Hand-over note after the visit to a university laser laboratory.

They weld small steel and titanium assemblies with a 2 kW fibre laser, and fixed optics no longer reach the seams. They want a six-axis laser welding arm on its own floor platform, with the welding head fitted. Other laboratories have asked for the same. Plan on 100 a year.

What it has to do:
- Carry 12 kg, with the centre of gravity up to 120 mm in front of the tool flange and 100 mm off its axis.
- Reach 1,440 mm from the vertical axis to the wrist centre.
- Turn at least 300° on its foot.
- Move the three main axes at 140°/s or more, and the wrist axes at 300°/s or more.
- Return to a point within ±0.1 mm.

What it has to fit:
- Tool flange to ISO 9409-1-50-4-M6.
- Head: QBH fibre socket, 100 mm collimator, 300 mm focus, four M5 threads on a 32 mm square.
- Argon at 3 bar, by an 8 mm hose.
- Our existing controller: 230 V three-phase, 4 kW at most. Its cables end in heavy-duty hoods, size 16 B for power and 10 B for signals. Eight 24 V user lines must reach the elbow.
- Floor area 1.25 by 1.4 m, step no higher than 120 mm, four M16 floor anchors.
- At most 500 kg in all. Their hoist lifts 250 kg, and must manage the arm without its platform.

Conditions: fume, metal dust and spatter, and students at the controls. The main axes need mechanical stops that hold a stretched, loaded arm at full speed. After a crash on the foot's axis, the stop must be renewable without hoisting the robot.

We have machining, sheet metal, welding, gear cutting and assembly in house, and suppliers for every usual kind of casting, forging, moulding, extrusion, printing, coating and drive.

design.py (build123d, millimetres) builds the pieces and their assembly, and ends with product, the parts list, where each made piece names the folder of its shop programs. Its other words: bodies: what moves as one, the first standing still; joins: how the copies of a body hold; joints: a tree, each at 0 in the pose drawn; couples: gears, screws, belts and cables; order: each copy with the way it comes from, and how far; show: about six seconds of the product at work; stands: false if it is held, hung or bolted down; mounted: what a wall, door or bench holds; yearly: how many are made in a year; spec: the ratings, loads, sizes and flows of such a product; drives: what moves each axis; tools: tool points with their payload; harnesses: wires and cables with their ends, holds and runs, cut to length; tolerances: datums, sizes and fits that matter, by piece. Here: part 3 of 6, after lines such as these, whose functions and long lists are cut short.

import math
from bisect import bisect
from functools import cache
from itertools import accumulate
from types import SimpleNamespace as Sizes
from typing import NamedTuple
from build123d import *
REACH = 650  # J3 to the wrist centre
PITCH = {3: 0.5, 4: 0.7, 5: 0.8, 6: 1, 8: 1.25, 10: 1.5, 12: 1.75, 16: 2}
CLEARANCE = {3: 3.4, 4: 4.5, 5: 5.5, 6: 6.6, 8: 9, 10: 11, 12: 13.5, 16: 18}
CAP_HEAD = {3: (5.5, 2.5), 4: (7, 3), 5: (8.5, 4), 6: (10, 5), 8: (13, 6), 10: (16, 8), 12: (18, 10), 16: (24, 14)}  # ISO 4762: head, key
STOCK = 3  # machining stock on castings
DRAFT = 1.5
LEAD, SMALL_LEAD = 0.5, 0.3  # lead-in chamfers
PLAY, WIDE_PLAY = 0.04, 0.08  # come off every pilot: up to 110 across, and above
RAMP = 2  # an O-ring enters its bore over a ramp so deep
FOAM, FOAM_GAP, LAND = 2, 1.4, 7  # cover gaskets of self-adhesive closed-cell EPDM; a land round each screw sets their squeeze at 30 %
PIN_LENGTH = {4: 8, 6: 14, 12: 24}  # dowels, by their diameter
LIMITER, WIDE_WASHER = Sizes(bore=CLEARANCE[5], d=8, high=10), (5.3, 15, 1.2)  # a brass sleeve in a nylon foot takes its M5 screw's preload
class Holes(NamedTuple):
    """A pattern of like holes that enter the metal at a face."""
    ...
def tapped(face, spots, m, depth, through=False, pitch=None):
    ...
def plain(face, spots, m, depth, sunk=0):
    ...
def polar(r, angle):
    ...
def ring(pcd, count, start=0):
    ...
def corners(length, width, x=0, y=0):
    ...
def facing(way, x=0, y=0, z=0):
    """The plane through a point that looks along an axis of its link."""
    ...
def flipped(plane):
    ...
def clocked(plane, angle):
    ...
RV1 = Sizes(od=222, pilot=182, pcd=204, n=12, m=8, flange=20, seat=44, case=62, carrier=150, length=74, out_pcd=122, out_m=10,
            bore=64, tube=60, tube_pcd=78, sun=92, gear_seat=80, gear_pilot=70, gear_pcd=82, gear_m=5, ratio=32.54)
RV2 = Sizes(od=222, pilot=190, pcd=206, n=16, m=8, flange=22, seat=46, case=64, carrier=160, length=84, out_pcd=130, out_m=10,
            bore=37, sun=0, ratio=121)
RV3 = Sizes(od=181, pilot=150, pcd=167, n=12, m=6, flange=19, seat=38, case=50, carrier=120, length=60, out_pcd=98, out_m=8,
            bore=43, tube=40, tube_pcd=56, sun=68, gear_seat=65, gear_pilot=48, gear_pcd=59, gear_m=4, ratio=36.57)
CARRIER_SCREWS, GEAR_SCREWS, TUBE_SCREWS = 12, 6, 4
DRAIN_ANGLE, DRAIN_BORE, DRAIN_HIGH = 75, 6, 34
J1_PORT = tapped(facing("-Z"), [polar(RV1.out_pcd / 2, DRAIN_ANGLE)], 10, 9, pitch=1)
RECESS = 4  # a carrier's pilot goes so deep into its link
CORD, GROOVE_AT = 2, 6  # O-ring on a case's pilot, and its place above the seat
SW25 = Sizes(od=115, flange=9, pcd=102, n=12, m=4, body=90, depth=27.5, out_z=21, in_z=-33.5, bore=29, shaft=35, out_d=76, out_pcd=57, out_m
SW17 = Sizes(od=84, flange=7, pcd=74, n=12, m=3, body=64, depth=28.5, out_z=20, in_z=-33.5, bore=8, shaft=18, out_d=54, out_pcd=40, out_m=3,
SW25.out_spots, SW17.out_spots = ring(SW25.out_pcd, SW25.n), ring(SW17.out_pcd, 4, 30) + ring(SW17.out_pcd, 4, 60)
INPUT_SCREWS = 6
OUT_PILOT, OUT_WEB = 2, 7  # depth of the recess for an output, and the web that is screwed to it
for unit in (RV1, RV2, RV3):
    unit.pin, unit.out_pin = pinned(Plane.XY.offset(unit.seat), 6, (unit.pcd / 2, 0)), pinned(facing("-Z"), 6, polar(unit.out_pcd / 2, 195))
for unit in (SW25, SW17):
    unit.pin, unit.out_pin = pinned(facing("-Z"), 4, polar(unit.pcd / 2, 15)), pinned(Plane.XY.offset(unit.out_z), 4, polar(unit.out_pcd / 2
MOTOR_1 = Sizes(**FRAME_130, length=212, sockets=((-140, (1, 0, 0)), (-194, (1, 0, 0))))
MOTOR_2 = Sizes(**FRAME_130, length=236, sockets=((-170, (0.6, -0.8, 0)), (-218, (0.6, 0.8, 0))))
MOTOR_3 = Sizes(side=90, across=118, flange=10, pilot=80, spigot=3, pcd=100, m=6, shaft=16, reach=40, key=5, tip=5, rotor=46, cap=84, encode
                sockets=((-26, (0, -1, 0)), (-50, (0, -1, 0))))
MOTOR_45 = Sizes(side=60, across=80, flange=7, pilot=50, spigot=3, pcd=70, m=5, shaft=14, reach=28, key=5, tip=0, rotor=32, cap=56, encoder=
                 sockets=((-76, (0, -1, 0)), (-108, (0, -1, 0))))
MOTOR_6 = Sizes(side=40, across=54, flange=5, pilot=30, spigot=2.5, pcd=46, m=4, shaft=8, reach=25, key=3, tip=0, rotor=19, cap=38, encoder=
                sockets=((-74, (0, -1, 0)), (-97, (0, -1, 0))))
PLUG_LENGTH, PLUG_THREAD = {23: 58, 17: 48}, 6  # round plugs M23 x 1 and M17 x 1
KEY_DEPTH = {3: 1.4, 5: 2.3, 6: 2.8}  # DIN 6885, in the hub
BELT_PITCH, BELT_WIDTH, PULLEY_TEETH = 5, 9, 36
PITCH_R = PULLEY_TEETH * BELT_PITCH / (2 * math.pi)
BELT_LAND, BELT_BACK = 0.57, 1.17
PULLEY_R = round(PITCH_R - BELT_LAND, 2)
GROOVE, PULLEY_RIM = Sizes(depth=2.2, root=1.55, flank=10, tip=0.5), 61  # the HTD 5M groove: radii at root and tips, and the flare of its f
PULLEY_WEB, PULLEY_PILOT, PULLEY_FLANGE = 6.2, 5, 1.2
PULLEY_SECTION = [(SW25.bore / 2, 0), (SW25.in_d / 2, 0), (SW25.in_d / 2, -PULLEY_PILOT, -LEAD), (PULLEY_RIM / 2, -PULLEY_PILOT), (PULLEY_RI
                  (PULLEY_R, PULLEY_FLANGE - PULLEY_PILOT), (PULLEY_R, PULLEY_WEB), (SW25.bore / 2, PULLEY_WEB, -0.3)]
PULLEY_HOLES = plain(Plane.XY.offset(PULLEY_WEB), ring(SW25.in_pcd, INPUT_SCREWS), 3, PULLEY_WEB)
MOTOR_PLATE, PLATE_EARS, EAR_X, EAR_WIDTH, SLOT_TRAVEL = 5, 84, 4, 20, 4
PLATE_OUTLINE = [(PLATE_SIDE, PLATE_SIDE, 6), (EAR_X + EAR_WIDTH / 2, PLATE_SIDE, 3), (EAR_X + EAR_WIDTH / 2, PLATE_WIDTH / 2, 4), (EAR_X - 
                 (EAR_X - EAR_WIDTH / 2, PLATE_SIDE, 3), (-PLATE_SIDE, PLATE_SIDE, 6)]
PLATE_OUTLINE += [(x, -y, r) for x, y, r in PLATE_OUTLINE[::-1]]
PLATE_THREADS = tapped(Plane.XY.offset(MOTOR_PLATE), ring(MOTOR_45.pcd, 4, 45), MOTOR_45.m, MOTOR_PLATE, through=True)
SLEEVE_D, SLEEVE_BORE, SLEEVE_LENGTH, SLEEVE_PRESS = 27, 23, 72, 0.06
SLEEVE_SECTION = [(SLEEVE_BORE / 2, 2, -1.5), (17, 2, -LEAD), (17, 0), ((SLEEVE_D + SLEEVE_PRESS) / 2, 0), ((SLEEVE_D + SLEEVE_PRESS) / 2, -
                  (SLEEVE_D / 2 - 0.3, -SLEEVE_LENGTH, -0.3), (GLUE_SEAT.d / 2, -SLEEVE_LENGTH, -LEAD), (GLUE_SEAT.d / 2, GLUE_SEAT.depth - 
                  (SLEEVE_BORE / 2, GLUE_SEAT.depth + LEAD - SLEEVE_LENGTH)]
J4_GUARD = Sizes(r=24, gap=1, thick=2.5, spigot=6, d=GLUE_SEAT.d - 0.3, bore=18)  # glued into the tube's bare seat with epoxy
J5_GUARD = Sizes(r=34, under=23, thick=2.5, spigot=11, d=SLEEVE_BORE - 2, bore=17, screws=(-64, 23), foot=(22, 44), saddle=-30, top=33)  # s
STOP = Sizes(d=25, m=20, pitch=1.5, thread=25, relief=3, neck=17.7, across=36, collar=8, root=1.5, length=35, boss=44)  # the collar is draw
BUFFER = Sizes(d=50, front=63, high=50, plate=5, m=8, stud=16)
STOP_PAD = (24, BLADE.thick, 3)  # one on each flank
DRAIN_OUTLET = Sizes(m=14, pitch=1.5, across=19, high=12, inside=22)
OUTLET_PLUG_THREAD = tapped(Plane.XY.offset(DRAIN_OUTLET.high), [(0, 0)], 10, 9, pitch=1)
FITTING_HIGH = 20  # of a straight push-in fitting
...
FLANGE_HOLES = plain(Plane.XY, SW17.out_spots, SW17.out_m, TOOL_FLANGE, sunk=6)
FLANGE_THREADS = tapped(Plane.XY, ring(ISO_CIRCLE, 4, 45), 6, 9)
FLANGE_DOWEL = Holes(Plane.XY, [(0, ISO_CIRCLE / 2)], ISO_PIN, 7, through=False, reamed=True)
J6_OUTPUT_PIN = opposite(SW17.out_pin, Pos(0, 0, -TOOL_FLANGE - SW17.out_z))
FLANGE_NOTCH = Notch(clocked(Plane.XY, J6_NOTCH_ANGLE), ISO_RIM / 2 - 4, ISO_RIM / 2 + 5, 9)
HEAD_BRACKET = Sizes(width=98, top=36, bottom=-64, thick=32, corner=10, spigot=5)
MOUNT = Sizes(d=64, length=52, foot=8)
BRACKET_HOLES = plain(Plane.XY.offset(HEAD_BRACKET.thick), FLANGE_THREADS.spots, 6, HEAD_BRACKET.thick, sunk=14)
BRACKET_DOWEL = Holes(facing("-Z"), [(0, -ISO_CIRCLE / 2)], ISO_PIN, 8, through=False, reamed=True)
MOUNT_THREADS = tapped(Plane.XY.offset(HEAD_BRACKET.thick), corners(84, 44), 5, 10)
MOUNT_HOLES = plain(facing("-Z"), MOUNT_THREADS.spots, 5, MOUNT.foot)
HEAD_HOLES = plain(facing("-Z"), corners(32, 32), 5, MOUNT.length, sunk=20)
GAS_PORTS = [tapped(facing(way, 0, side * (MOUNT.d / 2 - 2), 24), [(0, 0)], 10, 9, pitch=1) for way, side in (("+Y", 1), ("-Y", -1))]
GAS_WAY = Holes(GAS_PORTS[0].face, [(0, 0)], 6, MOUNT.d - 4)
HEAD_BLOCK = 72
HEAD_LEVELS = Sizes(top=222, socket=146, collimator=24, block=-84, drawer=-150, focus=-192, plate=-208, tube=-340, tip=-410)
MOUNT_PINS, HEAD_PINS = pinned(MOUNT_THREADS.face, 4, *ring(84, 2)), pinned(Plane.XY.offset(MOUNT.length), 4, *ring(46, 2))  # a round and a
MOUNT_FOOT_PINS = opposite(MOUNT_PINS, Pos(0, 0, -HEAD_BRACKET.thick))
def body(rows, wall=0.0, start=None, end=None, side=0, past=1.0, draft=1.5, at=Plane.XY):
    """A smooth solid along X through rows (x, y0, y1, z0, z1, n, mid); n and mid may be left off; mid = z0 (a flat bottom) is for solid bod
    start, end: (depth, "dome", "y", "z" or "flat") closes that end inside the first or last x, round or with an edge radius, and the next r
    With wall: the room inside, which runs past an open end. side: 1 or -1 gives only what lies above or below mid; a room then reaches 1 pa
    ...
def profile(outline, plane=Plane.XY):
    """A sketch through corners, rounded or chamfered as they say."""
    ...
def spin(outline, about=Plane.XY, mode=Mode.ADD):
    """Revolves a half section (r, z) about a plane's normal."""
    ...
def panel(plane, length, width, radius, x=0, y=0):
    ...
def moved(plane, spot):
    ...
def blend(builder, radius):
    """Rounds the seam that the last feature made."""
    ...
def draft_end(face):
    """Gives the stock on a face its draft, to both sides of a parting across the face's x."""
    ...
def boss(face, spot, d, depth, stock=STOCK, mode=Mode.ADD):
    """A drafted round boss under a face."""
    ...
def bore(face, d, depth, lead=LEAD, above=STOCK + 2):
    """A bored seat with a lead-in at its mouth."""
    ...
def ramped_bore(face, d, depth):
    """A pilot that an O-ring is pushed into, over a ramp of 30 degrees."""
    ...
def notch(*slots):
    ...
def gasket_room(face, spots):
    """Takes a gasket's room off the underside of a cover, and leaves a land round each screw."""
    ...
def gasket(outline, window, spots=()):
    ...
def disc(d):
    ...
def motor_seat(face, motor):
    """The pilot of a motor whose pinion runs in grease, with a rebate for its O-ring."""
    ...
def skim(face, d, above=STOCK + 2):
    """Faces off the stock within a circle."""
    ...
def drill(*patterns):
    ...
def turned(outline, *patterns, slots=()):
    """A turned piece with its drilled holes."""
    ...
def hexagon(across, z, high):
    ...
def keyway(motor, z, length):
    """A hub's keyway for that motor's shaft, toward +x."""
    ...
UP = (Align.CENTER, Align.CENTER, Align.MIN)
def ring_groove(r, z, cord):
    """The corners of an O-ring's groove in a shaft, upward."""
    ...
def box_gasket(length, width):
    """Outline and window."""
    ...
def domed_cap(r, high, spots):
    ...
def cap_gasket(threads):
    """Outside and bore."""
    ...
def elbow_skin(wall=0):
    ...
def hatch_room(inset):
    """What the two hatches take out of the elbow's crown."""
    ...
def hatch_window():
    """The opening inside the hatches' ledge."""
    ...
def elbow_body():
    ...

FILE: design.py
@cache
def elbow_core():
    """The motor room, with prints through nose, hatch and port, and the J3 gear room"""
    seat, case = J4_UNIT.origin.X + STOCK, J3_CASE_THREADS.face.origin.Y
    with BuildPart() as core:
        add(elbow_skin(ELBOW_WALL))
        extrude(profile([(-140, 104), (-76, 104), (-68, 92), (24, 92), (seat - 24, 70), (seat - 24, -120), (220, -120), (220, 170), (-140, 170)], Plane.XZ), amount=120, both=True, mode=Mode.SUBTRACT)
        extrude(hatch_window(), amount=110)
        for side in (1, -1):
            extrude(panel(LUGS.offset(STOCK), BLOCK[0] + 2, 56, 3, -BLOCK[0] / 2 - 2, side * (PLATE_EARS / 2 + 21)), amount=-22, mode=Mode.SUBTRACT)
        spin([(0, -100), (BARREL_R - 4, -100), (BARREL_R - 4, case + 20), (69, case + 24), (65.5, J3_ROOF + 6, 4), (36, J3_ROOF + 6), (33, J3_ROOF + 12), (0, J3_ROOF + 12)], J3_AXIS, Mode.SUBTRACT)
        extrude(panel(facing("-Y", 86, case + 10), 44, 120, 4), amount=50, mode=Mode.SUBTRACT)
        spin([(0, -90), (33, -90), (33, -10), (0, -10)], J3_MOTOR_AXIS, Mode.SUBTRACT)
        extrude(panel(J3_SEAT.offset(STOCK), MOTOR_3.side + 4, MOTOR_3.side + 4, 16), amount=-23, mode=Mode.SUBTRACT)
        for spot in J3_GREASE_WAYS.spots:
            extrude(panel(J3_GREASE_FACE.offset(SPOT_DEPTH), 30, 30, 11, *spot), amount=-SPOT_DEPTH - J3_GREASE_WAYS.depth, taper=4, mode=Mode.SUBTRACT)
        boss(J3_AXIS.offset(68), ELBOW_POST, 8, 80, 0, Mode.SUBTRACT)
        spin([(0, 90), (SW25.body / 2 - STOCK, 90), (SW25.body / 2 - STOCK, seat), (NOSE_BORE / 2 - STOCK, seat), (68, seat + 14, 6), (67, NOSE - 30, 6),
              (NOSE_BORE / 2 - STOCK, NOSE - 19), (NOSE_BORE / 2 - STOCK, NOSE + 40), (0, NOSE + 46)], facing("+X"))
        spin([(0, J3_SEAT.origin.Y + STOCK), (PORT_R + 2.5, J3_SEAT.origin.Y + STOCK), (PORT_R - 1, PORT_FACE + 30), (0, PORT_FACE + 30)], J3_MOTOR_AXIS)
        spin([(0, DRUM_FAR - 35), (RV3.od / 2 - 4, DRUM_FAR - 35), (RV3.od / 2 - 2, case - STOCK), (RV3.pilot / 2 - STOCK, case - STOCK), (RV3.pilot / 2 - STOCK, case + 15), (63.5, case + 18), (59.5, J3_ROOF, 3),
              (TUBE_3.d / 2 + 2, J3_ROOF), (TUBE_3.d / 2 + 2, 12), (0, 12)], J3_AXIS)
        spin([(0, case + 21), (26, case + 21, 3), (26, J3_ROOF - 1, 3), (0, J3_ROOF - 1)], J3_MOTOR_AXIS)
        extrude(panel(J3_MOTOR_AXIS.offset(case + 11), 36, 18, 8, -10), amount=11)  # for the pinion's screw, between two of the case's threads
    return core.part


def make_elbow_housing():
    nose, side = facing("+X", NOSE), facing("-Y", 0, DRUM_FAR)
    with BuildPart() as elbow:
        add(elbow_body())
        add(elbow_core(), mode=Mode.SUBTRACT)
        skim(nose, 200)
        skim(side, 2 * BARREL_R + 8)
        skim(moved(J3_STOP_THREAD.face, J3_STOP_THREAD.spots[0]), STOP.boss + 6)
        bore(side, RV3.od + 2, J3_CASE_THREADS.face.origin.Y - DRUM_FAR)
        ramped_bore(J3_CASE_THREADS.face, RV3.pilot, RV3.case - RV3.seat + 1)
        bore(facing("-Y", 0, J3_ROOF), SEAL_3[1], SEAL_3[2] + 1)
        skim(J3_SEAT, J3_SEAT_D)
        motor_seat(J3_SEAT, MOTOR_3)
        bore(J3_SEAT, J3_PINION_HOLE, 26, 0)
        bore(J3_MOTOR_AXIS.offset(PORT_FACE), COLLAR.d, COLLAR.depth)
        bore(nose, NOSE_BORE, NOSE - J4_UNIT.origin.X, 0)
        bore(nose, NOSE_BEARING.od, NOSE_BEARING.width + NOSE_BEARING.float)
        bore(J4_UNIT, SW25.body, SW25.depth + 1.5)
        add(hatch_room(0), mode=Mode.SUBTRACT)
        extrude(panel(LUGS, *LUG_SEAT), amount=STOCK + 1, mode=Mode.SUBTRACT)
        extrude(panel(MOTOR_RELIEF.face, MOTOR_RELIEF.length, MOTOR_RELIEF.width, 1), amount=STOCK, mode=Mode.SUBTRACT)
        extrude(panel(USER_PAD, 63, 90, 1, -1.5), amount=20, mode=Mode.SUBTRACT)
        extrude(panel(ELBOW_EYE.face, 90, EYE_SEAT, 1), amount=10, mode=Mode.SUBTRACT)
        for spot in J3_GREASE_WAYS.spots:
            skim(moved(J3_GREASE_FACE, spot), SPOT_FACE, SPOT_DEPTH)
        drill(J3_CASE_THREADS, J3_CASE_PIN, J3_MOTOR_THREADS, J3_STOP_THREAD, J3_GREASE_WAYS, J3_NIPPLE, J3_DRAIN)
        drill(J4_CASE_THREADS, J4_CASE_PIN, LUG_THREADS, FRONT_HATCH_THREADS, REAR_HATCH_THREADS, USER_BOX_THREADS, USER_WAY, ELBOW_EYE)
        notch(BARREL_NOTCH, NOSE_NOTCH)
    return elbow.part


@cache
def hatches():
    """Both hatches as one, cut from the elbow's skin."""
    with BuildPart() as hollow:
        extrude(hatch_window(), amount=110)
        add(elbow_skin(COVER_WALL), mode=Mode.INTERSECT)
        extrude(profile([*SEAM_ARCH, (-HATCH_WIDTH, FOAM), (0, HATCH_WIDTH), (HATCH_WIDTH, FOAM)], SEAM), amount=SEAM_FLANGE, both=True, mode=Mode.SUBTRACT)
        for holes in (FRONT_HATCH_THREADS, REAR_HATCH_THREADS):
            with Locations(holes.face), Locations(*holes.spots):
                Cylinder(HATCH_BOSS / 2, 90, mode=Mode.SUBTRACT)
    with BuildPart() as cover:
        add(hatch_room(HATCH_GAP))
        add(elbow_skin(), mode=Mode.INTERSECT)
        add(hollow.part, mode=Mode.SUBTRACT)
        drill(*[plain(holes.face.offset(45), holes.spots, 4, 45, sunk=45 - CAP_SEAT) for holes in (FRONT_HATCH_THREADS, REAR_HATCH_THREADS)])
    return cover.part


def make_front_hatch():
    with BuildPart() as hatch:
        add(hatches())
        split(bisect_by=SEAM.offset(FOAM_GAP / 2))
        gasket_room(FRONT_SEAT, FRONT_HATCH_THREADS.spots)
    return hatch.part


def make_rear_hatch():
    with BuildPart() as hatch:
        add(hatches())
        split(bisect_by=flipped(SEAM).offset(FOAM_GAP / 2))
        gasket_room(REAR_SEAT, REAR_HATCH_THREADS.spots)
    return hatch.part


def make_hatch_gasket():
    """One ring, stuck over the ridge between the two seats."""
    flat = gasket(*(panel(Plane.XY, *size) for size in HATCH_GASKET), FRONT_HATCH_THREADS.spots + REAR_HATCH_THREADS.spots)
    mitre = Plane.YZ.rotated((0, HATCH_TILT / 2, 0))
    with BuildPart() as foam:
        for tilt, side in ((0, Keep.BOTTOM), (HATCH_TILT, Keep.TOP)):
            with BuildPart():
                add(flat, rotation=(0, tilt, 0))
                split(bisect_by=mitre, keep=side)
    return foam.part


def make_seam_gasket():
    with BuildPart() as foam:
        extrude(profile(SEAM_CROWN + SEAM_ARCH[::-1]), amount=FOAM)
    return foam.part


def make_j3_motor_collar():
    with BuildPart() as collar:
        Cylinder(COLLAR.d / 2 + COLLAR.grip, COLLAR.thick, align=UP)
        extrude(profile(motor_outline(MOTOR_3, COLLAR.grip)), amount=COLLAR.thick, mode=Mode.SUBTRACT)
    return collar.part


def make_user_box_gasket():
    return gasket(*(panel(Plane.XY, *size) for size in box_gasket(*USER_BOX[:2])), USER_BOX_THREADS.spots)


def make_user_box():
    length, width, high = USER_BOX
    with BuildPart() as box:
        extrude(panel(Plane.XY, length, width, BOX_CORNER), amount=high)
        fillet(box.edges().group_by(Axis.Z)[-1], 1)
        with BuildSketch():
            RectangleRounded(length - 2 * COVER_WALL, width - 24, 3)
            RectangleRounded(length - 24, width - 2 * COVER_WALL, 3)
        extrude(amount=high - COVER_WALL, mode=Mode.SUBTRACT)
        with Locations(*USER_SOCKETS):
            Hole(8.2)
        gasket_room(Plane.XY, USER_BOX_THREADS.spots)
        drill(plain(Plane.XY.offset(high), USER_BOX_THREADS.spots, 4, high, sunk=high - CAP_SEAT))
    return box.part


# ---------------------------------------------------------------- Belt stages of J4 and J5


def make_motor_plate():
    with BuildPart() as plate:
        extrude(profile(PLATE_OUTLINE), amount=MOTOR_PLATE)
        with BuildSketch():
            with Locations((EAR_X, PLATE_EARS / 2), (EAR_X, -PLATE_EARS / 2)):
                SlotCenterToCenter(SLOT_TRAVEL, CLEARANCE[5])  # the belt is tensioned along these
        extrude(amount=MOTOR_PLATE, mode=Mode.SUBTRACT)
        bore(facing("-Z"), MOTOR_45.pilot, MOTOR_PLATE)
        drill(PLATE_THREADS)
    return plate.part


def make_motor_plate_block():
    with BuildPart() as block:
        extrude(panel(Plane.XY, *BLOCK[:2], 1, -BLOCK[0] / 2), amount=BLOCK[2])
        drill(BLOCK_HOLE, BLOCK_THREAD)
    return block.part

def pulley_outline():
    """Three rounded corners to a groove: a tip, the point where its flanks would meet, and a tip."""
    flare = math.radians(GROOVE.flank)
    apex = PULLEY_R - GROOVE.depth + GROOVE.root - GROOVE.root / math.sin(flare)
    half = GROOVE.flank - math.degrees(math.asin(apex * math.sin(flare) / PULLEY_R))
    groove = [(PULLEY_R, -half, GROOVE.tip), (apex, 0, GROOVE.root), (PULLEY_R, half, GROOVE.tip)]
    return [(*polar(r, angle + 360 * k / PULLEY_TEETH), radius) for k in range(PULLEY_TEETH) for r, angle, radius in groove]


@cache
def pulley_teeth():
    root = PULLEY_R - GROOVE.depth
    with BuildSketch() as teeth:
        Polygon(*[corner[:2] for corner in pulley_outline()], align=None)
        fillet(teeth.vertices().filter_by(lambda corner: math.hypot(corner.X, corner.Y) > root), GROOVE.tip)
        fillet(teeth.vertices().filter_by(lambda corner: math.hypot(corner.X, corner.Y) < root), GROOVE.root)
    return teeth.sketch


def belt_grooves(z, width):
    teeth = pulley_teeth()
    with BuildSketch(Plane.XY.offset(z)) as grooves:
        Circle(PULLEY_RIM / 2 + 1)
        add(teeth, mode=Mode.SUBTRACT)
    extrude(grooves.sketch, amount=width, mode=Mode.SUBTRACT)


def make_reducer_pulley():
    with BuildPart() as pulley:
        spin(PULLEY_SECTION)
        belt_grooves(PULLEY_FLANGE - PULLEY_PILOT, PULLEY_WEB + PULLEY_PILOT)
        drill(PULLEY_HOLES)
    return pulley.part


def make_wrist_cable_tube():
    return turned(SLEEVE_SECTION)


def make_j4_cable_guard():
    size, collar = J4_GUARD, SLEEVE_D / 2 - 0.5
    top = size.gap + size.thick
    return turned([(size.bore / 2, -size.spigot, 1.5), (size.d / 2, -size.spigot, -LEAD), (size.d / 2, 0), (collar, 0), (collar, size.gap), (size.r, size.gap), (size.r, top, 1.5), (size.bore / 2, top, 5)])


def make_j5_cable_guard():
    size = J5_GUARD
    face, end, back = size.under + size.thick, size.under - size.spigot, size.screws[0] - size.foot[0] / 2
    with BuildPart() as guard:
        with BuildSketch(Plane.XY.offset(size.under)):
            add(profile([(0, size.r), (back, size.r, 6), (back, -size.r, 6), (0, -size.r)]))
            Circle(size.r)
        extrude(amount=size.thick)
        fillet(guard.edges().group_by(Axis.Z)[-1], 1.5)
        extrude(panel(Plane.XY, *size.foot, 4, size.screws[0]), amount=size.under)
        spin([(0, end), (size.d / 2, end, -LEAD), (size.d / 2, size.under), (size.d / 2 + 8, size.under), (size.d / 2 + 8, face), (size.d / 2 + 5, face + 2, 3), (0, face + 2)])
        spin([(0, end), (size.bore / 2 + 1, end), (size.bore / 2, end + 2), (size.bore / 2, face + 2, 5), (size.r, face + 2), (0, face + 3)], mode=Mode.SUBTRACT)
        saddle = facing("+Y", size.saddle, 0, (size.under + size.top) / 2)  # a bridge for the tie
        extrude(panel(saddle, 12, size.top - size.under, 2), amount=4, both=True)
        extrude(panel(facing("+Y", size.saddle, 0, size.top - 4.5), 6, 3, 1), amount=4, both=True, mode=Mode.SUBTRACT)
        drill(Holes(Plane.XY.offset(face), GUARD_THREADS.spots, LIMITER.d, face, sink=(WIDE_WASHER[1] + 1, face - LIMITER.high)))
    return guard.part


# ---------------------------------------------------------------- Forearm


def make_forearm_root():
    return turned(ROOT_SECTION, ROOT_HOLES, ROOT_THREADS, J4_OUTPUT_PIN, ROOT_PIN, slots=[ROOT_NOTCH])


def cheek_outline(y, inset):
    """The outline that cheek and belt cover share."""
    r, half, corner = CHEEK_R - inset, CHEEK_WIDTH / 2 - CHEEK_CORNER, CHEEK_CORNER - inset
    x = CHEEK_START + CHEEK_CORNER
    lean = 90 - math.degrees(math.asin((CHEEK_WIDTH / 2 - CHEEK_R) / (REACH - x)))
    nose, shoulder, heel = Vector(REACH, 0) + polar(r, lean), Vector(x, half) + polar(corner, lean), Vector(x - corner, half)
    with BuildSketch(facing("+Y", 0, y)) as outline:
        with BuildLine():
            side = [Line(nose, shoulder), RadiusArc(shoulder, heel, -corner)]
            mirror(side, Plane.XZ)
            Line(heel, (heel.X, -heel.Y))
            ThreePointArc(nose, (REACH + r, 0), (nose.X, -nose.Y))
        make_face()
    return outline.sketch


@cache
def forearm_body():
    half = CHEEK_WIDTH / 2 + 2
    with BuildPart() as forearm:
        extrude(cheek_outline(CHEEK_IN - 1, 0), amount=40, dir=(0, 1, 0))
        out = CHEEK_OUT + STOCK
        extrude(profile([(CHEEK_IN, 0), (CHEEK_IN + 2, half), (out - 1, half), (out + 1, 0), (out - 1, -half), (CHEEK_IN + 2, -half)], Plane.YZ), amount=REACH + 80, mode=Mode.INTERSECT)
        add(body(FORE_ROWS))
        blend(forearm, 5)
        spin([(0, -STOCK - 2), (ROOT_D / 2, -STOCK - 2), (ROOT_D / 2, FORE_FLANGE + 2), (0, FORE_FLANGE + 6)], facing("+X", ROOT_FACE))
        draft_end(clocked(facing("-X", ROOT_FACE), 90))
        spin([(0, STOCK + 2), (SW25.od / 2 + 1, STOCK - 1), (SW25.od / 2 + 2, -10), (0, -10)], J5_UNIT)
    return forearm.part


@cache
def forearm_core():
    """The hollow of the forearm, with prints through the root and the motor window, and the J5 bore"""
    with BuildPart() as core:
        add(body(FORE_ROOM))
        spin([(0, -56), (44, -50), (44, 0), (0, 0)], facing("+X", ROOT_FACE))
        with BuildPart():
            extrude(panel(J5_MOTOR.offset(-40), 78, MOTOR_45.side + 6, 6, -4), amount=60)
            extrude(panel(facing("+Z", J5_MOTOR.origin.X - 4, CHEEK_OUT + 24), 84, 40, 3), amount=MOTOR_45.side / 2 + 4, taper=DRAFT, both=True)
        boss(facing("+Y", 0, 12), FORE_POST, 10, 70, 0, Mode.SUBTRACT)
        spin([(0, 28), (SW25.body / 2 - STOCK, 24), (SW25.body / 2 - STOCK, -56), (0, -60)], J5_UNIT)
    return core.part


def make_forearm():
    root = facing("-X", ROOT_FACE)
    with BuildPart() as forearm:
        add(forearm_body())
        add(forearm_core(), mode=Mode.SUBTRACT)
        skim(root, ROOT_D + 10)
        split(bisect_by=CHEEK, keep=Keep.BOTTOM)
        bore(root, ROOT_PILOT, 5)
        spin([(ROOT_PCD / 2 - 5, 0), (ROOT_D, 0), (ROOT_D, 6), (ROOT_PCD / 2 - 5, 6)], facing("+X", ROOT_FACE + FORE_FLANGE), Mode.SUBTRACT)
        for pocket in (PLATE_POCKET, BELT_CHANNEL):
            extrude(panel(J5_MOTOR, *pocket), amount=20, mode=Mode.SUBTRACT)
        skim(J5_UNIT, SW25.od + 10, 6)
        bore(J5_UNIT, SW25.body, 40)
        drill(FOREARM_HOLES, FOREARM_PIN, J5_CASE_THREADS, J5_CASE_PIN, J5_PLATE_THREADS, COVER_THREADS, CHEEK_WAY, CHEEK_POST_THREAD, FOREARM_EARTH_THREAD, GUARD_THREADS)
        notch(CHEEK_NOTCH)
    return forearm.part


def make_belt_cover():
    high = COVER_TOP - CHEEK_OUT
    with BuildPart() as room:
        extrude(cheek_outline(CHEEK_OUT, 1 + COVER_WALL), amount=high - COVER_WALL, dir=(0, 1, 0))
        fillet(room.edges().group_by(Axis.Y)[-1], COVER_EDGE - COVER_WALL)
        with Locations(*COVER_THREADS.seats()):
            Cylinder(6.5, high, align=UP, mode=Mode.SUBTRACT)
    with BuildPart() as cover:
        extrude(cheek_outline(CHEEK_OUT, 1), amount=high, dir=(0, 1, 0))
        fillet(cover.edges().group_by(Axis.Y)[-1], COVER_EDGE)
        add(room.part, mode=Mode.SUBTRACT)
        gasket_room(CHEEK, COVER_THREADS.spots)
        drill(plain(CHEEK.offset(high), COVER_THREADS.spots, 4, high, sunk=5))
    return cover.part


def make_belt_cover_gasket():
    return gasket(*(CHEEK.to_local_coords(cheek_outline(CHEEK_OUT, inset).face()) for inset in (1, 1 + COVER_GASKET)))


# ---------------------------------------------------------------- Wrist


@cache
def wrist_body():
    floor = J5_OUTPUT.origin.Y + OUT_PILOT + STOCK
    with BuildPart() as wrist:
        spin([(0, WRIST_FAR - 12), (WRIST_R - 0.7, WRIST_FAR - 12), (WRIST_R + 1, 0, 100), (WRIST_R - 0.7, WRIST_NEAR + 12), (0, WRIST_NEAR + 12)], clocked(facing("+Y"), 180))
        add(body(WRIST_ROWS, at=Plane.XZ))
        blend(wrist, 8)
        for face in (facing("+Y", 0, WRIST_NEAR), facing("-Y", 0, WRIST_FAR)):
            split(bisect_by=face.offset(STOCK), keep=Keep.BOTTOM)
        draft_end(facing("+X", WRIST_NOSE))
        spin([(0, floor), (WRIST_WELL / 2 - STOCK - 1, floor, 3), (WRIST_WELL / 2 - STOCK, WRIST_NEAR + 4), (0, WRIST_NEAR + 4)], facing("+Y"), Mode.SUBTRACT)
    return wrist.part


@cache
def wrist_core():
    """The room for the J6 motor, with prints through the nose and the cap's opening"""
    web = J5_OUTPUT.origin.Y - OUT_WEB - 2
    with BuildPart() as core:
        spin([(0, WRIST_FAR - 30), (WRIST_ROOM_R - 1, WRIST_FAR - 30), (WRIST_ROOM_R, WRIST_FAR + 16), (WRIST_R - 8, WRIST_FAR + 24), (WRIST_R - 8, web, 5), (0, web)], facing("+Y"))
        spin([(0, 68), (32, 68), (45, 80, 4), (45, WRIST_NOSE - 24, 4), (J6_SPIGOT / 2 - STOCK, WRIST_NOSE - 15), (J6_SPIGOT / 2 - STOCK, WRIST_NOSE + 35), (0, WRIST_NOSE + 40)], facing("+X"))
        extrude(panel(facing("+X", 20), 54, 70, 8, -4), amount=62)
        boss(facing("-Y", 0, WRIST_POST_END), WRIST_POST, 6, web + 2 - WRIST_POST_END, 0, Mode.SUBTRACT)
        boss(WRIST_EARTH_THREAD.face, WRIST_EARTH_THREAD.spots[0], EARTH_BOSS, web + 2 - WRIST_EARTH_THREAD.face.origin.Y, mode=Mode.SUBTRACT)
    return core.part


def make_wrist_housing():
    near, nose = facing("+Y", 0, WRIST_NEAR), J6_HOUSING_THREADS.face
    with BuildPart() as wrist:
        add(wrist_body())
        add(wrist_core(), mode=Mode.SUBTRACT)
        for face in (near, nose, WRIST_CAP_THREADS.face):
            split(bisect_by=face, keep=Keep.BOTTOM)
        bore(near, WRIST_WELL, WRIST_NEAR - J5_OUTPUT.origin.Y - OUT_PILOT)
        bore(J5_OUTPUT.offset(OUT_PILOT), SW25.out_d, OUT_PILOT)
        bore(J5_OUTPUT, SHAFT_RELIEF, 2, 0)
        skim(flipped(J5_OUTPUT.offset(-OUT_WEB)), WRIST_SEAT_D)
        bore(flipped(J5_OUTPUT.offset(-OUT_WEB)), SLEEVE_D, OUT_WEB, 0)
        bore(nose, J6_SPIGOT, J6_PILOT_DEPTH)
        skim(moved(WRIST_EARTH_THREAD.face, WRIST_EARTH_THREAD.spots[0]), EARTH_BOSS + 3)
        drill(WRIST_HOLES, J5_OUTPUT_PIN, WRIST_CAP_THREADS, WRIST_EARTH_THREAD, J6_HOUSING_THREADS, WRIST_PIN, WRIST_PORT)
        notch(WRIST_NOTCH)
    return wrist.part


def make_wrist_cap():
    return domed_cap(WRIST_R - 1, WRIST_CAP, WRIST_CAP_THREADS.spots)


def make_wrist_gasket():
    return gasket(*map(disc, cap_gasket(WRIST_CAP_THREADS)), WRIST_CAP_THREADS.spots)


def make_j6_housing():
    return turned(J6_HOUSING_SECTION, J6_HOUSING_HOLES, J6_HOUSING_PIN, J6_CASE_THREADS, J6_CASE_PIN, J6_MOTOR_THREADS)


def make_j6_nose_ring():
    return turned(NOSE_RING_SECTION, NOSE_RING_HOLES, slots=[RING_NOTCH])


def make_tool_flange():
    return turned(FLANGE_SECTION, FLANGE_HOLES, FLANGE_THREADS, FLANGE_DOWEL, J6_OUTPUT_PIN, slots=[FLANGE_NOTCH])


def make_head_bracket():
    size = HEAD_BRACKET
    with BuildPart() as bracket:
        extrude(panel(Plane.XY, size.width, size.top - size.bottom, size.corner, 0, (size.top + size.bottom) / 2), amount=size.thick)
        spin([(0, 0), ((ISO_RECESS - PLAY) / 2, 0), ((ISO_RECESS - PLAY) / 2, -size.spigot, -LEAD), (0, -size.spigot)])
        drill(BRACKET_HOLES, BRACKET_DOWEL, MOUNT_THREADS, MOUNT_PINS)
    return bracket.part


def make_head_mount():
    """Carries the head, and leads the shielding gas from the valve to the hose."""
    with BuildPart() as mount:
        extrude(panel(Plane.XY, HEAD_BRACKET.width, MOUNT.d + 4, HEAD_BRACKET.corner), amount=MOUNT.foot)
        Cylinder(MOUNT.d / 2, MOUNT.length, align=UP)
        for port in GAS_PORTS:
            skim(port.face, SPOT_FACE)
        drill(MOUNT_HOLES, MOUNT_FOOT_PINS, HEAD_HOLES, HEAD_PINS, GAS_WAY, *GAS_PORTS)
    return mount.part


# ---------------------------------------------------------------- Bought: standard parts


@cache
def cap_screw(m, length):
    head, key = CAP_HEAD[m]
    with BuildPart() as screw:
        spin([(0, -length), (m / 2, -length, -min(0.12 * m, 0.6)), (m / 2, 0), (head / 2, 0), (head / 2, m, -m / 10), (0, m)])
        with BuildSketch(Plane.XY.offset(m)):
            RegularPolygon(key / 2, 6, major_radius=False)
        extrude(amount=-0.55 * m, mode=Mode.SUBTRACT)
    return screw.part


@cache
def set_screw():
    return turned([(0, -6), (2.5, -6, -0.6), (2.5, 0), (1.3, 0), (1.3, -2), (0, -2)])


@cache
def washer(inside, outside, thick):
    return turned([(inside / 2, 0), (outside / 2, 0), (outside / 2, thick), (inside / 2, thick)])


@cache
def make_earth_lock_washer():
    with BuildPart() as toothed:
        with BuildSketch():
            Circle(5)
            Circle(2.65, mode=Mode.SUBTRACT)
            with PolarLocations(5, 10):
                Rectangle(2.4, 1, mode=Mode.SUBTRACT)
        extrude(amount=EARTH_WASHER)
    return toothed.part


@cache
def dowel(d):
    return turned([(0, 0), (d / 2, 0, -LEAD), (d / 2, PIN_LENGTH[d], -LEAD), (0, PIN_LENGTH[d])])


@cache
def diamond_pin(d):
    """Relieved toward the pilot or dowel that it works with, so that it sets the angle alone."""
    half, shank = PIN_LENGTH[d] / 2, d + 0.02
    with BuildPart() as pin:
        extrude(profile([(0.75 * d, 0), (0, d / 3), (-0.75 * d, 0), (0, -d / 3)]), amount=half)
        add(dowel(d).moved(Pos(0, 0, -half)), mode=Mode.INTERSECT)
        spin([(0, -half), (shank / 2, -half, -LEAD), (shank / 2, 0), (0, 0)])
    return pin.part


@cache
def make_bump_stop(d):
    """Polyurethane, bonded between two steel plates."""
    r, low, high = d / 2, BUFFER.plate, BUFFER.high - BUFFER.plate
    return turned([(0, -BUFFER.stud), (BUFFER.m / 2, -BUFFER.stud, -0.8), (BUFFER.m / 2, 0), (r, 0), (r, low), (r - 0.5, low), (r - 0.5, high), (r, high), (r, BUFFER.high, -1), (0, BUFFER.high)])


def make_stop_buffer():
    with BuildPart() as pad:
        extrude(panel(Plane.XY, *STOP_PAD[:2], 2), amount=STOP_PAD[2])
    return pad.part


def nose_bearing_ring(side):
    size = NOSE_BEARING
    pitch, land = (size.bore + size.od) / 4, 0.3 * size.ball
    seat = pitch + side * (size.od - size.bore) / 4
    with BuildPart() as race:
        spin([(pitch + side * land, 0), (seat, 0, -LEAD), (seat, size.width, -LEAD), (pitch + side * land, size.width)])
        with Locations((0, 0, size.width / 2)):
            Torus(pitch, size.ball / 2 + RUNNING * (side > 0), mode=Mode.SUBTRACT if side > 0 else Mode.ADD)
        for z in (1, size.width - 1) * (side > 0):
            spin(corners(2 * land, 1, pitch + RUNNING, z))
    return race.part


@cache
def o_ring(name):
    inside, cord = O_RINGS[name]
    with BuildPart() as seal:
        Torus((inside + cord) / 2, cord / 2)
    return seal.part


def shaft_seal(d, od, w):
    r, h = d / 2, (od - d) / 2
    case = [(0.93, 0), (1, 0.1), (1, 0.9), (0.93, 1), (0.76, 1), (0.72, 0.95), (0.72, 0.28)]
    lip = [(0.3, 0.28), (0.25, 0.42), (0.3, 0.56), (0.3, 0.76), (0.36, 0.8), (0.36, 0.88), (0.3, 0.95), (0.23, 0.95), (0, 0.72), (0.205, 0.28), (0.22, 0)]
    return turned([(r + a * h, b * w) for a, b in case] + [(r + a * w, b * w) for a, b in lip])


@cache
def make_grease_nipple():
    with BuildPart() as nipple:
        spin([(0, -5.5), (3, -5.5, -0.6), (3, 3), (2.45, 4.4), (2.45, 5.8), (3.25, 6.8), (3.25, 7.9), (1.6, 10.5), (0, 10.5)])
        hexagon(7, 0, 3)
        Cylinder(1.25, 11, mode=Mode.SUBTRACT)
    return nipple.part


@cache
def make_drain_plug():
    with BuildPart() as plug:
        spin([(0, -8), (5, -8, -0.7), (5, -1.5), (4.2, -1.5), (4.2, 0), (7, 0), (7, 3, -0.5), (0, 3)])
        with BuildSketch(Plane.XY.offset(3)):
            RegularPolygon(2.5, 6, major_radius=False)
        extrude(amount=-5, mode=Mode.SUBTRACT)
    return plug.part


def make_drain_fitting():
    with BuildPart() as fitting:
        spin([(0, -7), (5, -7, -0.6), (5, 0), (6.5, 0), (6.5, FITTING_HIGH, -LEAD), (0, FITTING_HIGH)])
        Hole(DRAIN_BORE / 2)
    return fitting.part


def make_drain_outlet():
    size = DRAIN_OUTLET
    with BuildPart() as outlet:
        spin([(0, -size.inside), (size.m / 2, -size.inside, -1), (size.m / 2, 0), (0, 0)])
        hexagon(size.across, 0, size.high)
        Hole(DRAIN_BORE / 2)
        drill(OUTLET_PLUG_THREAD)
    return outlet.part


@cache
def standoff(m, across, length, stud=0):
    """Tapped right through, or with a stud at its foot."""
    with BuildPart() as post:
        spin([(0, 0), (0.59 * across, 0, -0.08 * across), (0.59 * across, length, -0.08 * across), (0, length)])
        with BuildSketch():
            RegularPolygon(across / 2, 6, major_radius=False, rotation=30)
        extrude(amount=length, mode=Mode.INTERSECT)
        with Locations((0, 0, length)):
            Hole(m / 2, stud or length)
        if stud:
            neck, relief = m / 2 - 0.65 * PITCH[m], 1.5 * PITCH[m]
            spin([(0, 0), (neck, 0), (neck, -relief), (m / 2, -relief), (m / 2, -stud, -0.6 * PITCH[m]), (0, -stud)])
    return post.part


CLIP_LINER, CLIP_BAND, CLIP_WIDTH = 1.8, 1, 15


def clip_rise(d):
    return d / 2 + CLIP_LINER + CLIP_BAND


@cache
def p_clip(d, reach, m):
    """Rubber-lined clip; its screw is at the origin."""
    with BuildPart() as clip:
        with BuildSketch(Plane.XZ):
            with Locations((reach, 0)):
                Rectangle(reach + CLIP_WIDTH / 2, 2 * CLIP_BAND, align=(Align.MAX, Align.MIN))
            with Locations((reach, clip_rise(d))):
                Circle(clip_rise(d) - 0.1)
                Circle(d / 2, mode=Mode.SUBTRACT)
        extrude(amount=CLIP_WIDTH / 2, both=True)
        Hole(m / 2 + 0.2, 3)
    return clip.part


@cache
def conduit_gland(thread, across, conduit):
    r, high, nut = thread / 2, 12 + thread / 2, across / 2 - 1.5
    with BuildPart() as gland:
        spin([(0, -GLAND_STUB), (r, -GLAND_STUB, -1), (r, 0), (nut, 0), (nut, high, 3), (0, high)])
        hexagon(across, 0, thread / 4)
        spin([(0, -GLAND_STUB), (conduit / 2 - 1, -GLAND_STUB), (conduit / 2, 0), (conduit / 2, high), (0, high)], mode=Mode.SUBTRACT)
    return gland.part


GLAND_STUB = 9
HOOD_HIGH, HOOD_GLAND, INSERT_BACK = 56, 24, -12


def heavy_socket(size):
    width, length = size.hood
    with BuildPart() as socket:
        extrude(panel(Plane.XY, width, length + 20, 4), amount=4)
        extrude(panel(Plane.XY, width, length, 5), amount=SOCKET_HIGH)
        extrude(panel(Plane.XY, size.cut[0] - 1, size.cut[1] - 2, 3), amount=INSERT_BACK)
        extrude(panel(Plane.XY.offset(SOCKET_HIGH), width - 8, length - 8, 3), amount=-12, mode=Mode.SUBTRACT)
        for side in (1, -1):  # locking levers, each with a bail for the thumb
            lever = [(0, 8), (4.1, 8), (4.1, 48), (2.4, 43), (2.4, 42), (3.1, 42), (3.1, 14), (0, 14)]
            extrude(profile([(side * (length / 2 + y), z) for y, z in lever], Plane.YZ), amount=10, both=True)
            bail = facing("+Z", 0, side * (length / 2 + 10.5), 38)
            extrude(panel(bail, 20, 14, 3), amount=2.5)
            extrude(panel(bail, 15, 9, 1), amount=2.5, mode=Mode.SUBTRACT)
        drill(plain(Plane.XY.offset(4), corners(*size.screws), 4, 4))
    return socket.part


def heavy_hood(size):
    width, length = size.hood
    with BuildPart() as hood:
        extrude(panel(Plane.XY, width, length, 5), amount=24)
        loft([panel(Plane.XY.offset(24), width, length, 5), panel(Plane.XY.offset(HOOD_HIGH), 40, length - 23, 8)])
        extrude(panel(Plane.XY, width - 8.2, length - 8.2, 3), amount=-11)
        extrude(panel(Plane.XY.offset(9), 16, length + 6, 1), amount=5)  # lugs for the levers
        hexagon(30, HOOD_HIGH, 8)
        spin([(0, HOOD_HIGH), (14, HOOD_HIGH), (14, HOOD_HIGH + HOOD_GLAND, 4), (0, HOOD_HIGH + HOOD_GLAND)])
    return hood.part


def make_earth_bar():
    size = EARTH_BAR
    with BuildPart() as bar:
        Box(size.length, size.width, size.high, align=UP)
        for x, _ in EARTH_WAYS:  # clamping screws
            spin([(0, 0), (2.7, 0), (2.7, 2.5, -LEAD), (0, 2.5)], facing("-Y", x, -size.width / 2, size.high / 2))
        top = Plane.XY.offset(size.high)
        drill(plain(top, ring(size.screws, 2), 4, size.high), Holes(top, EARTH_WAYS, 4.2, size.high - 1))
    return bar.part


def make_cell_holder():
    r, bore_r = CELL_HOLDER.d / 2, CELL.d / 2 + 0.3
    return turned([(0, CELL_HOLDER.tail), (r - 1, CELL_HOLDER.tail, -1), (r - 1, -12), (r, -12), (r, 0), (r + 3, 0), (r + 3, 3, -LEAD), (r, 3), (r, 10), (bore_r, 10), (bore_r, CELL_HOLDER.floor), (0, CELL_HOLDER.floor)])


def make_cell_holder_cap():
    r, roof = CELL_HOLDER.d / 2, CELL_HOLDER.floor + CELL.length + CELL_HOLDER.contact
    with BuildPart() as cap:
        spin([(r, 3), (r + 2.5, 3), (r + 2.5, roof + 3, -1), (0, roof + 3), (0, roof), (r, roof)])
        with PolarLocations(r + 3.3, 12):
            Hole(1.5)
    return cap.part


def make_encoder_cell():
    return turned([(0, 0), (CELL.d / 2, 0, -0.4), (CELL.d / 2, CELL.length - 1.2, -0.4), (2.5, CELL.length - 1.2), (2.5, CELL.length), (0, CELL.length)])


@cache
def make_user_socket():
    return turned([(0, -15), (8, -15), (8, 0), (10, 0), (10, 4, -0.4), (6, 4), (6, -5), (4.2, -5), (4.2, 3.5), (0, 3.5)])


@cache
def panel_nut(thread, across):
    with BuildPart() as nut:
        hexagon(across, -3, 3)
        Hole(thread / 2)
    return nut.part


def make_gas_valve():
    with BuildPart() as valve:
        spin([(0, -7), (5, -7, -0.6), (5, 0), (7, 0), (7, 40), (6, 40), (6, 52), (7, 52), (7, 55), (0, 55)])
        hexagon(15, 0, 34)
        extrude(panel(facing("+Y", 0, 7, 22), 9, 24, 4, 0, -6), amount=9)  # lever
        Hole(3)
    return valve.part


def make_gas_fitting():
    with BuildPart() as fitting:
        spin([(0, -7), (5, -7, -0.6), (5, 0), (6.5, 0), (6.5, FITTING_HIGH), (0, FITTING_HIGH)])
        hexagon(14, 0, 8)
        Hole(3)
    return fitting.part


# ---------------------------------------------------------------- Bought: reducers


def carrier_threads(unit):
    under = facing("-Z")
    tube = [tapped(under, ring(unit.tube_pcd, TUBE_SCREWS, 45), 4, 9)] if unit.sun else []
    return [tapped(under, ring(unit.out_pcd, CARRIER_SCREWS), unit.out_m, 19), *tube]


def case_holes(unit):
    return plain(facing("-Z", z=unit.flange), ring(unit.pcd, unit.n, 180 / unit.n), unit.m, unit.seat - unit.flange)


def sun_threads(unit):
    return tapped(Plane.XY.offset(unit.gear_seat), ring(unit.gear_pcd, GEAR_SCREWS), unit.gear_m, 11)


RACE, RACE_WIDTH, RUNNING = 5.5, 14, 0.05


def race_seats(unit):
    return 8, unit.case - 2 - RACE_WIDTH


def races(unit, r, step):
    """The corners of a wall at r that steps round both main bearings, upward."""
    return [corner for z in race_seats(unit) for corner in ((r, z), (unit.carrier / 2 + step, z), (unit.carrier / 2 + step, z + RACE_WIDTH), (r, z + RACE_WIDTH))]


def outer_ring(unit):
    r = unit.carrier / 2
    with BuildPart() as race:
        spin([(r + 2, 0), (r + RACE, 0), (r + RACE, RACE_WIDTH), (r + 2, RACE_WIDTH)])
        with Locations((0, 0, RACE_WIDTH / 2)):
            Torus(r, 3.5 + RUNNING, mode=Mode.SUBTRACT)
    return race.part


def inner_ring(unit):
    r = unit.carrier / 2
    with BuildPart() as race:
        spin([(r - 2, 0), (r - RACE, 0), (r - RACE, RACE_WIDTH), (r - 2, RACE_WIDTH)])
        with Locations((0, 0, RACE_WIDTH / 2)):
            Torus(r, 3.5)
    return race.part

def cycloidal_case(unit):
    """The pin ring."""
    r, inside = (unit.pilot - WIDE_PLAY) / 2, unit.carrier / 2 + RUNNING
    return turned([(inside, 6), (r - 1, 6, -1), (r - 1, unit.flange), (unit.od / 2, unit.flange, -1), (unit.od / 2, unit.seat, -1), (r, unit.seat), *ring_groove(r, unit.seat + GROOVE_AT, CORD),
                   (r, unit.case, -1), (inside, unit.case), *races(unit, inside, RACE)[::-1]], case_holes(unit), unit.pin)


def sun_wall(unit, gap):
    """The outside of the hollow input, with the bearing that keeps it, upward."""
    r, low = unit.sun / 2 + gap, unit.gear_seat - 22 - gap
    return [(unit.bore / 2, low), (r + 5, low), (r + 5, low + 10 + 2 * gap), (r, low + 10 + 2 * gap)]


def cycloidal_carrier(unit):
    """Output, with the discs and crankshafts inside it."""
    r = unit.carrier / 2
    outside = [(r - WIDE_PLAY / 2, 0, -LEAD), (r - WIDE_PLAY / 2, RECESS + 1), (r, RECESS + 1), *races(unit, r, -RACE), (r, unit.length, -1)]
    if not unit.sun:
        return turned([(0, 0), *outside, (unit.bore / 2, unit.length), (unit.bore / 2, 12), (0, 12)], *carrier_threads(unit), unit.out_pin)
    seat = unit.tube / 2 + 0.02
    ramp = [(seat, RAMP), (seat + RAMP * math.tan(math.radians(20)), 0)]
    return turned([*ramp, *outside, (unit.sun / 2 + RUNNING, unit.length), *sun_wall(unit, RUNNING)[::-1], (unit.bore / 2, 10), (seat, 10)], *carrier_threads(unit), unit.out_pin)


def make_j1_reducer_carrier():
    cross = Plane(Rot(0, 0, -DRAIN_ANGLE) * facing("+X", RV1.carrier / 2, 0, DRAIN_HIGH).location)
    with BuildPart() as carrier:
        add(cycloidal_carrier(RV1))
        drill(J1_PORT, Holes(J1_PORT.face, J1_PORT.spots, DRAIN_BORE + 1, RV1.length), Holes(cross, [(0, 0)], DRAIN_BORE, (RV1.carrier - RV1.out_pcd) / 2))
    return carrier.part


def cycloidal_sun(unit):
    top = unit.gear_seat + 8
    return turned([*sun_wall(unit, 0), (unit.sun / 2, unit.gear_seat), (unit.gear_pilot / 2, unit.gear_seat), (unit.gear_pilot / 2, top, -LEAD), (unit.bore / 2, top)], sun_threads(unit))


INPUT_GEAR_END = 85


def make_j2_reducer_input_gear():
    start = MOTOR_2.spigot + 1
    with BuildPart() as gear:
        spin([(MOTOR_2.shaft / 2, start, -LEAD), (RV2.bore / 2 - 0.3, start), (RV2.bore / 2 - 0.3, INPUT_GEAR_END, -1), (4.5, INPUT_GEAR_END), (4.5, MOTOR_2.reach + 1), (MOTOR_2.shaft / 2, MOTOR_2.reach + 1)])
        keyway(MOTOR_2, start, MOTOR_2.reach - start)
    return gear.part


def wave_holes(unit):
    return plain(Plane.XY.offset(unit.flange), ring(unit.pcd, unit.n), unit.m, unit.flange)


def output_threads(unit):
    return tapped(Plane.XY.offset(unit.out_z), unit.out_spots, unit.out_m, 2.5 * unit.out_m)


def input_threads(unit):
    return tapped(facing("-Z", z=unit.in_z), ring(unit.in_pcd, INPUT_SCREWS), 3, 4.5, through=True)


@cache
def wave_unit(size):
    """Housing, crossed roller bearing, output and wave generator of a strain wave reducer."""
    unit = {25: SW25, 17: SW17}[size]
    r, free, top, race = unit.body / 2, unit.shaft / 2 + RUNNING, unit.out_z - OUT_PILOT - 1, unit.out_d / 2
    rollers = lambda gap: [(race + gap, 7), (race + gap + 2.5, 9.5), (race + gap, 12)]
    cam = lambda gap: [(unit.shaft / 2 + gap, -14 - gap), (0.68 * r + gap, -14 - gap), (0.68 * r + gap, gap - 4), (unit.shaft / 2 + gap, gap - 4)]
    less = PLAY / 2
    housing = turned([(free, -unit.depth), (r - less, -unit.depth, -0.8), (r - less, 0), (unit.od / 2, 0), (unit.od / 2, unit.flange), (r, unit.flange), (r, 2), (free, 2), *cam(RUNNING)[::-1]],
                     wave_holes(unit), unit.pin)
    bearing = turned([(r, 2), (r, top, -0.8), (race + RUNNING, top), *rollers(RUNNING)[::-1], (race + RUNNING, 2)])
    hole, end = (free, unit.out_z + 1) if unit.in_pcd else (0, 1.5)
    output = turned([(hole, 2 + RUNNING), (race, 2 + RUNNING, -LEAD), *rollers(0), (race, top), (race - less, top), (race - less, unit.out_z, -LEAD), (hole, unit.out_z)], output_threads(unit), unit.out_pin)
    with BuildPart() as shaft:
        spin([(unit.bore / 2, unit.in_z), (unit.in_d / 2 - less, unit.in_z, -0.4), (unit.in_d / 2 - less, -unit.depth - 0.4), (unit.shaft / 2, -unit.depth - 0.4), *cam(0),
              (unit.shaft / 2, end, -LEAD), (unit.bore / 2, end, -LEAD)])
        if unit.in_pcd:
            drill(input_threads(unit))
        else:
            keyway(MOTOR_6, unit.in_z, end - unit.in_z)
    return Sizes(housing=housing, bearing=bearing, output=output, shaft=shaft.part)


# ---------------------------------------------------------------- Bought: servo motors


def motor_holes(motor):
    return plain(facing("-Z", z=-motor.flange), ring(motor.pcd, 4, 45), motor.m, motor.flange)


def shaft_thread(motor):
    return tapped(Plane.XY.offset(motor.reach), [(0, 0)], motor.tip, 2.8 * motor.tip)


def socket_mouth(motor, k):
    """Where the power (0) or encoder (1) plug goes in, and the way it comes out."""
    z, way = motor.sockets[k]
    stand, reach = (0 if way[0] == 1 else 18, 20) if motor.plugs else (5, 7)
    return Vector(motor.side / 2 + stand, 0, z) + Vector(way) * reach, Vector(way)


def motor_sockets(motor, low, high):
    for k, (z, _) in enumerate(motor.sockets):
        mouth, way = socket_mouth(motor, k)
        if low < z < high and motor.plugs:
            d = motor.plugs[k]
            foot = facing("+X", motor.cap / 2 - 6, 0, z)
            extrude(panel(foot, d + 2, d + 2, 3), amount=(motor.side - motor.cap) / 2 + 10)
            if way.Y:  # an angled socket
                high = (motor.side - motor.cap + d) / 2 + 25
                spin([(0, 0), (d / 2 + 0.5, 0), (d / 2 + 0.5, high, d / 2 - 2), (0, high)], foot)
            spin([(0, 0), (d / 2, 0), (d / 2, -20), (0, -20)], Plane(mouth, z_dir=way))
        elif low < z < high:
            extrude(panel(facing("+X", motor.cap / 2 - 3, 0, z), 14, motor.header, 1), amount=(motor.side - motor.cap) / 2 + 12.5)


@cache
def round_plug(d):
    """Its z runs out of the socket's mouth."""
    r, length = d / 2, PLUG_LENGTH[d]
    with BuildPart() as plug:
        spin([(0, 0), (r, 0), (r, -PLUG_THREAD), (r + 2, -PLUG_THREAD, -LEAD), (r + 2, 12, -LEAD), (r + 0.5, 12), (r + 0.5, length - 14, -1), (r - 1, length - 14), (r - 1, length, 2), (0, length)])
        hexagon(d - 1, length - 12, 7)
    return plug.part


def socket_face(motor, k):
    mouth, way = socket_mouth(motor, k)
    return Plane(mouth, (0, 0, 1), way)


def motor_outline(motor, less=0):
    """The motor's body: square, with its corners relieved for the screws."""
    relief = CAP_HEAD[motor.m][0] / 2 + 1
    side, step = motor.side / 2 - less, motor.pcd / 8 ** 0.5 - relief - less
    quarter = [(side, step - relief / 2, relief / 3), (side - relief / 2, step), (step, step, relief), (step, side - relief / 2), (step - relief / 2, side, relief / 3)]
    return [(*tuple(Vector(c[:2]).rotate(Axis.Z, 90 * k))[:2], *c[2:]) for k in range(4) for c in quarter]


def motor_length(motor, low, high):
    extrude(profile(motor_outline(motor), Plane.XY.offset(low)), amount=high - low)


def sunk_heads(face, spots, m):
    """The screws of a bought unit's own cover."""
    drill(Holes(face, spots, CAP_HEAD[m][0] + 1.5, m))
    add([cap_screw(m, m).moved(face.location * Pos(*spot, -m)) for spot in spots])


@cache
def servo(axis):
    """Stator in its frame, rotor, brake and encoder of one motor."""
    motor = MOTORS[axis]
    tail = -motor.length + motor.encoder
    back = tail + motor.brake
    journal, pack = motor.shaft / 2 + 2, (back + 5, -motor.flange - 3)
    with BuildPart() as stator:
        with BuildSketch():
            Rectangle(motor.side, motor.side)
            Circle(motor.across / 2, mode=Mode.INTERSECT)
        extrude(amount=-motor.flange)
        spin([(0, 0), ((motor.pilot - PLAY) / 2, 0), ((motor.pilot - PLAY) / 2, motor.spigot, -LEAD), (0, motor.spigot)])
        motor_length(motor, back, -motor.flange)
        motor_sockets(motor, back, 0)
        gap = motor.rotor / 2 + 0.5
        spin([(0, back), (journal + 0.03, back), (journal + 0.03, pack[0] - 0.1), (gap, pack[0] - 0.1), (gap, pack[1] + 0.1), (journal + 0.03, pack[1] + 0.1), (journal + 0.03, motor.spigot),
              (0, motor.spigot)], mode=Mode.SUBTRACT)
        drill(motor_holes(motor))
    with BuildPart() as brake:
        motor_length(motor, tail, back - 1)
        spin([(0, back - 1), (motor.cap / 2 - 2, back - 1), (motor.cap / 2 - 2, back), (0, back)])
        motor_sockets(motor, tail, back)
        Hole(journal + 0.1)
    with BuildPart() as encoder:
        if motor.plugs:
            spin([(0, -motor.length), (motor.cap / 2 - 1, -motor.length, motor.cap / 16), (motor.cap / 2, tail), (0, tail)])
        else:
            extrude(profile([(x, y, -0.28 * motor.cap) for x, y in corners(motor.cap, motor.cap)], Plane.XY.offset(tail)), amount=-motor.encoder)
            chamfer(encoder.edges().group_by(Axis.Z)[0], 1.5)
        bore(Plane.XY.offset(tail), 8.2, 11, 0)
        sunk_heads(facing("-Z", z=-motor.length), ring(0.7 * motor.cap, 4, 45), max(motor.m // 2, 3))
        motor_sockets(motor, -motor.length, tail)
    with BuildPart() as rotor:
        shoulder = motor.spigot + 1
        spin([(0, tail - 10), (4, tail - 10), (4, tail + 1), (journal, tail + 1), (journal, pack[0]), (motor.rotor / 2, pack[0]), (motor.rotor / 2, pack[1]), (journal, pack[1]), (journal, shoulder),
              ((motor.shaft - PLAY / 2) / 2, shoulder), ((motor.shaft - PLAY / 2) / 2, motor.reach, -LEAD), (0, motor.reach)])
        extrude(panel(facing("+X", z=0.62 * motor.reach), motor.key, 0.64 * motor.reach, motor.key / 2 - 0.1), amount=motor.shaft / 2 + KEY_DEPTH[motor.key] - 0.3)
        if motor.tip:
            drill(shaft_thread(motor))
    return Sizes(stator=stator.part, rotor=rotor.part, brake=brake.part, encoder=encoder.part)


MOTORS = {"J1": MOTOR_1, "J2": MOTOR_2, "J3": MOTOR_3, "J4": MOTOR_45, "J5": MOTOR_45, "J6": MOTOR_6}

# ---------------------------------------------------------------- Bought: belts and motor pulleys
SET_SCREW = facing("+X", MOTOR_45.shaft / 2 + KEY_DEPTH[MOTOR_45.key] - 0.3 + 6, 0, 11)


@cache
def make_motor_pulley():
    r, rim = MOTOR_45.shaft / 2, PULLEY_RIM / 2
    with BuildPart() as pulley:
        spin([(r, -7), (rim, -7), (rim, -5.5), (PULLEY_R, -5.5), (PULLEY_R, 5.5), (rim, 5.5), (rim, 7), (16, 7), (16, 15), (r, 15)])
        belt_grooves(-5.5, 11)
        keyway(MOTOR_45, -7, 22)
        with Locations(SET_SCREW):
            Hole(2.5, 6)
    return pulley.part


def timing_belt(span):
    arc = math.pi * PITCH_R

    def along(s, h):
        lower, s = divmod(s % (2 * (span + arc)), span + arc)
        x, y = (s, PITCH_R + h) if s < span else (span + (PITCH_R + h) * math.sin((s - span) / PITCH_R), (PITCH_R + h) * math.cos((s - span) / PITCH_R))
        return (span - x, -y) if lower else (x, y)

    tooth = [(-1.55, 0), (-0.8, 1.9), (0.8, 1.9), (1.55, 0)]
    with BuildPart() as belt:
        with BuildSketch():
            with Locations((span / 2, 0)):
                SlotCenterToCenter(span, 2 * (PITCH_R + BELT_BACK))
            inside = [along(k * BELT_PITCH + u, -BELT_LAND - deep) for k in range(round(2 * (span + arc) / BELT_PITCH)) for u, deep in tooth]
            Polygon(*inside[::-1], align=None, mode=Mode.SUBTRACT)
        extrude(amount=BELT_WIDTH / 2, both=True)
    return belt.part


# ---------------------------------------------------------------- Bought: laser head (z up the beam, x away from the flange)
LENS, TUBE_R = 38, 24
HEAD_THREADS = tapped(facing("-X", -HEAD_BLOCK / 2), HEAD_HOLES.spots, 5, 10)
NOZZLE_INLETS = [Plane((*polar(TUBE_R + 12, angle), HEAD_LEVELS.tube + 14), z_dir=(*polar(0.35, angle), 1)) for angle in (20, 110)]
SPLITTER = Pos(-54, 0, HEAD_LEVELS.focus)
SPLITTER_HIGH, SPLITTER_OUTLETS = 58, [(-2, 22), (-2, 8)]


def head_module(length, width, corner, low, high):
    extrude(profile([(x, y, -corner) for x, y in corners(length, width)], Plane.XY.offset(low)), amount=high - low)
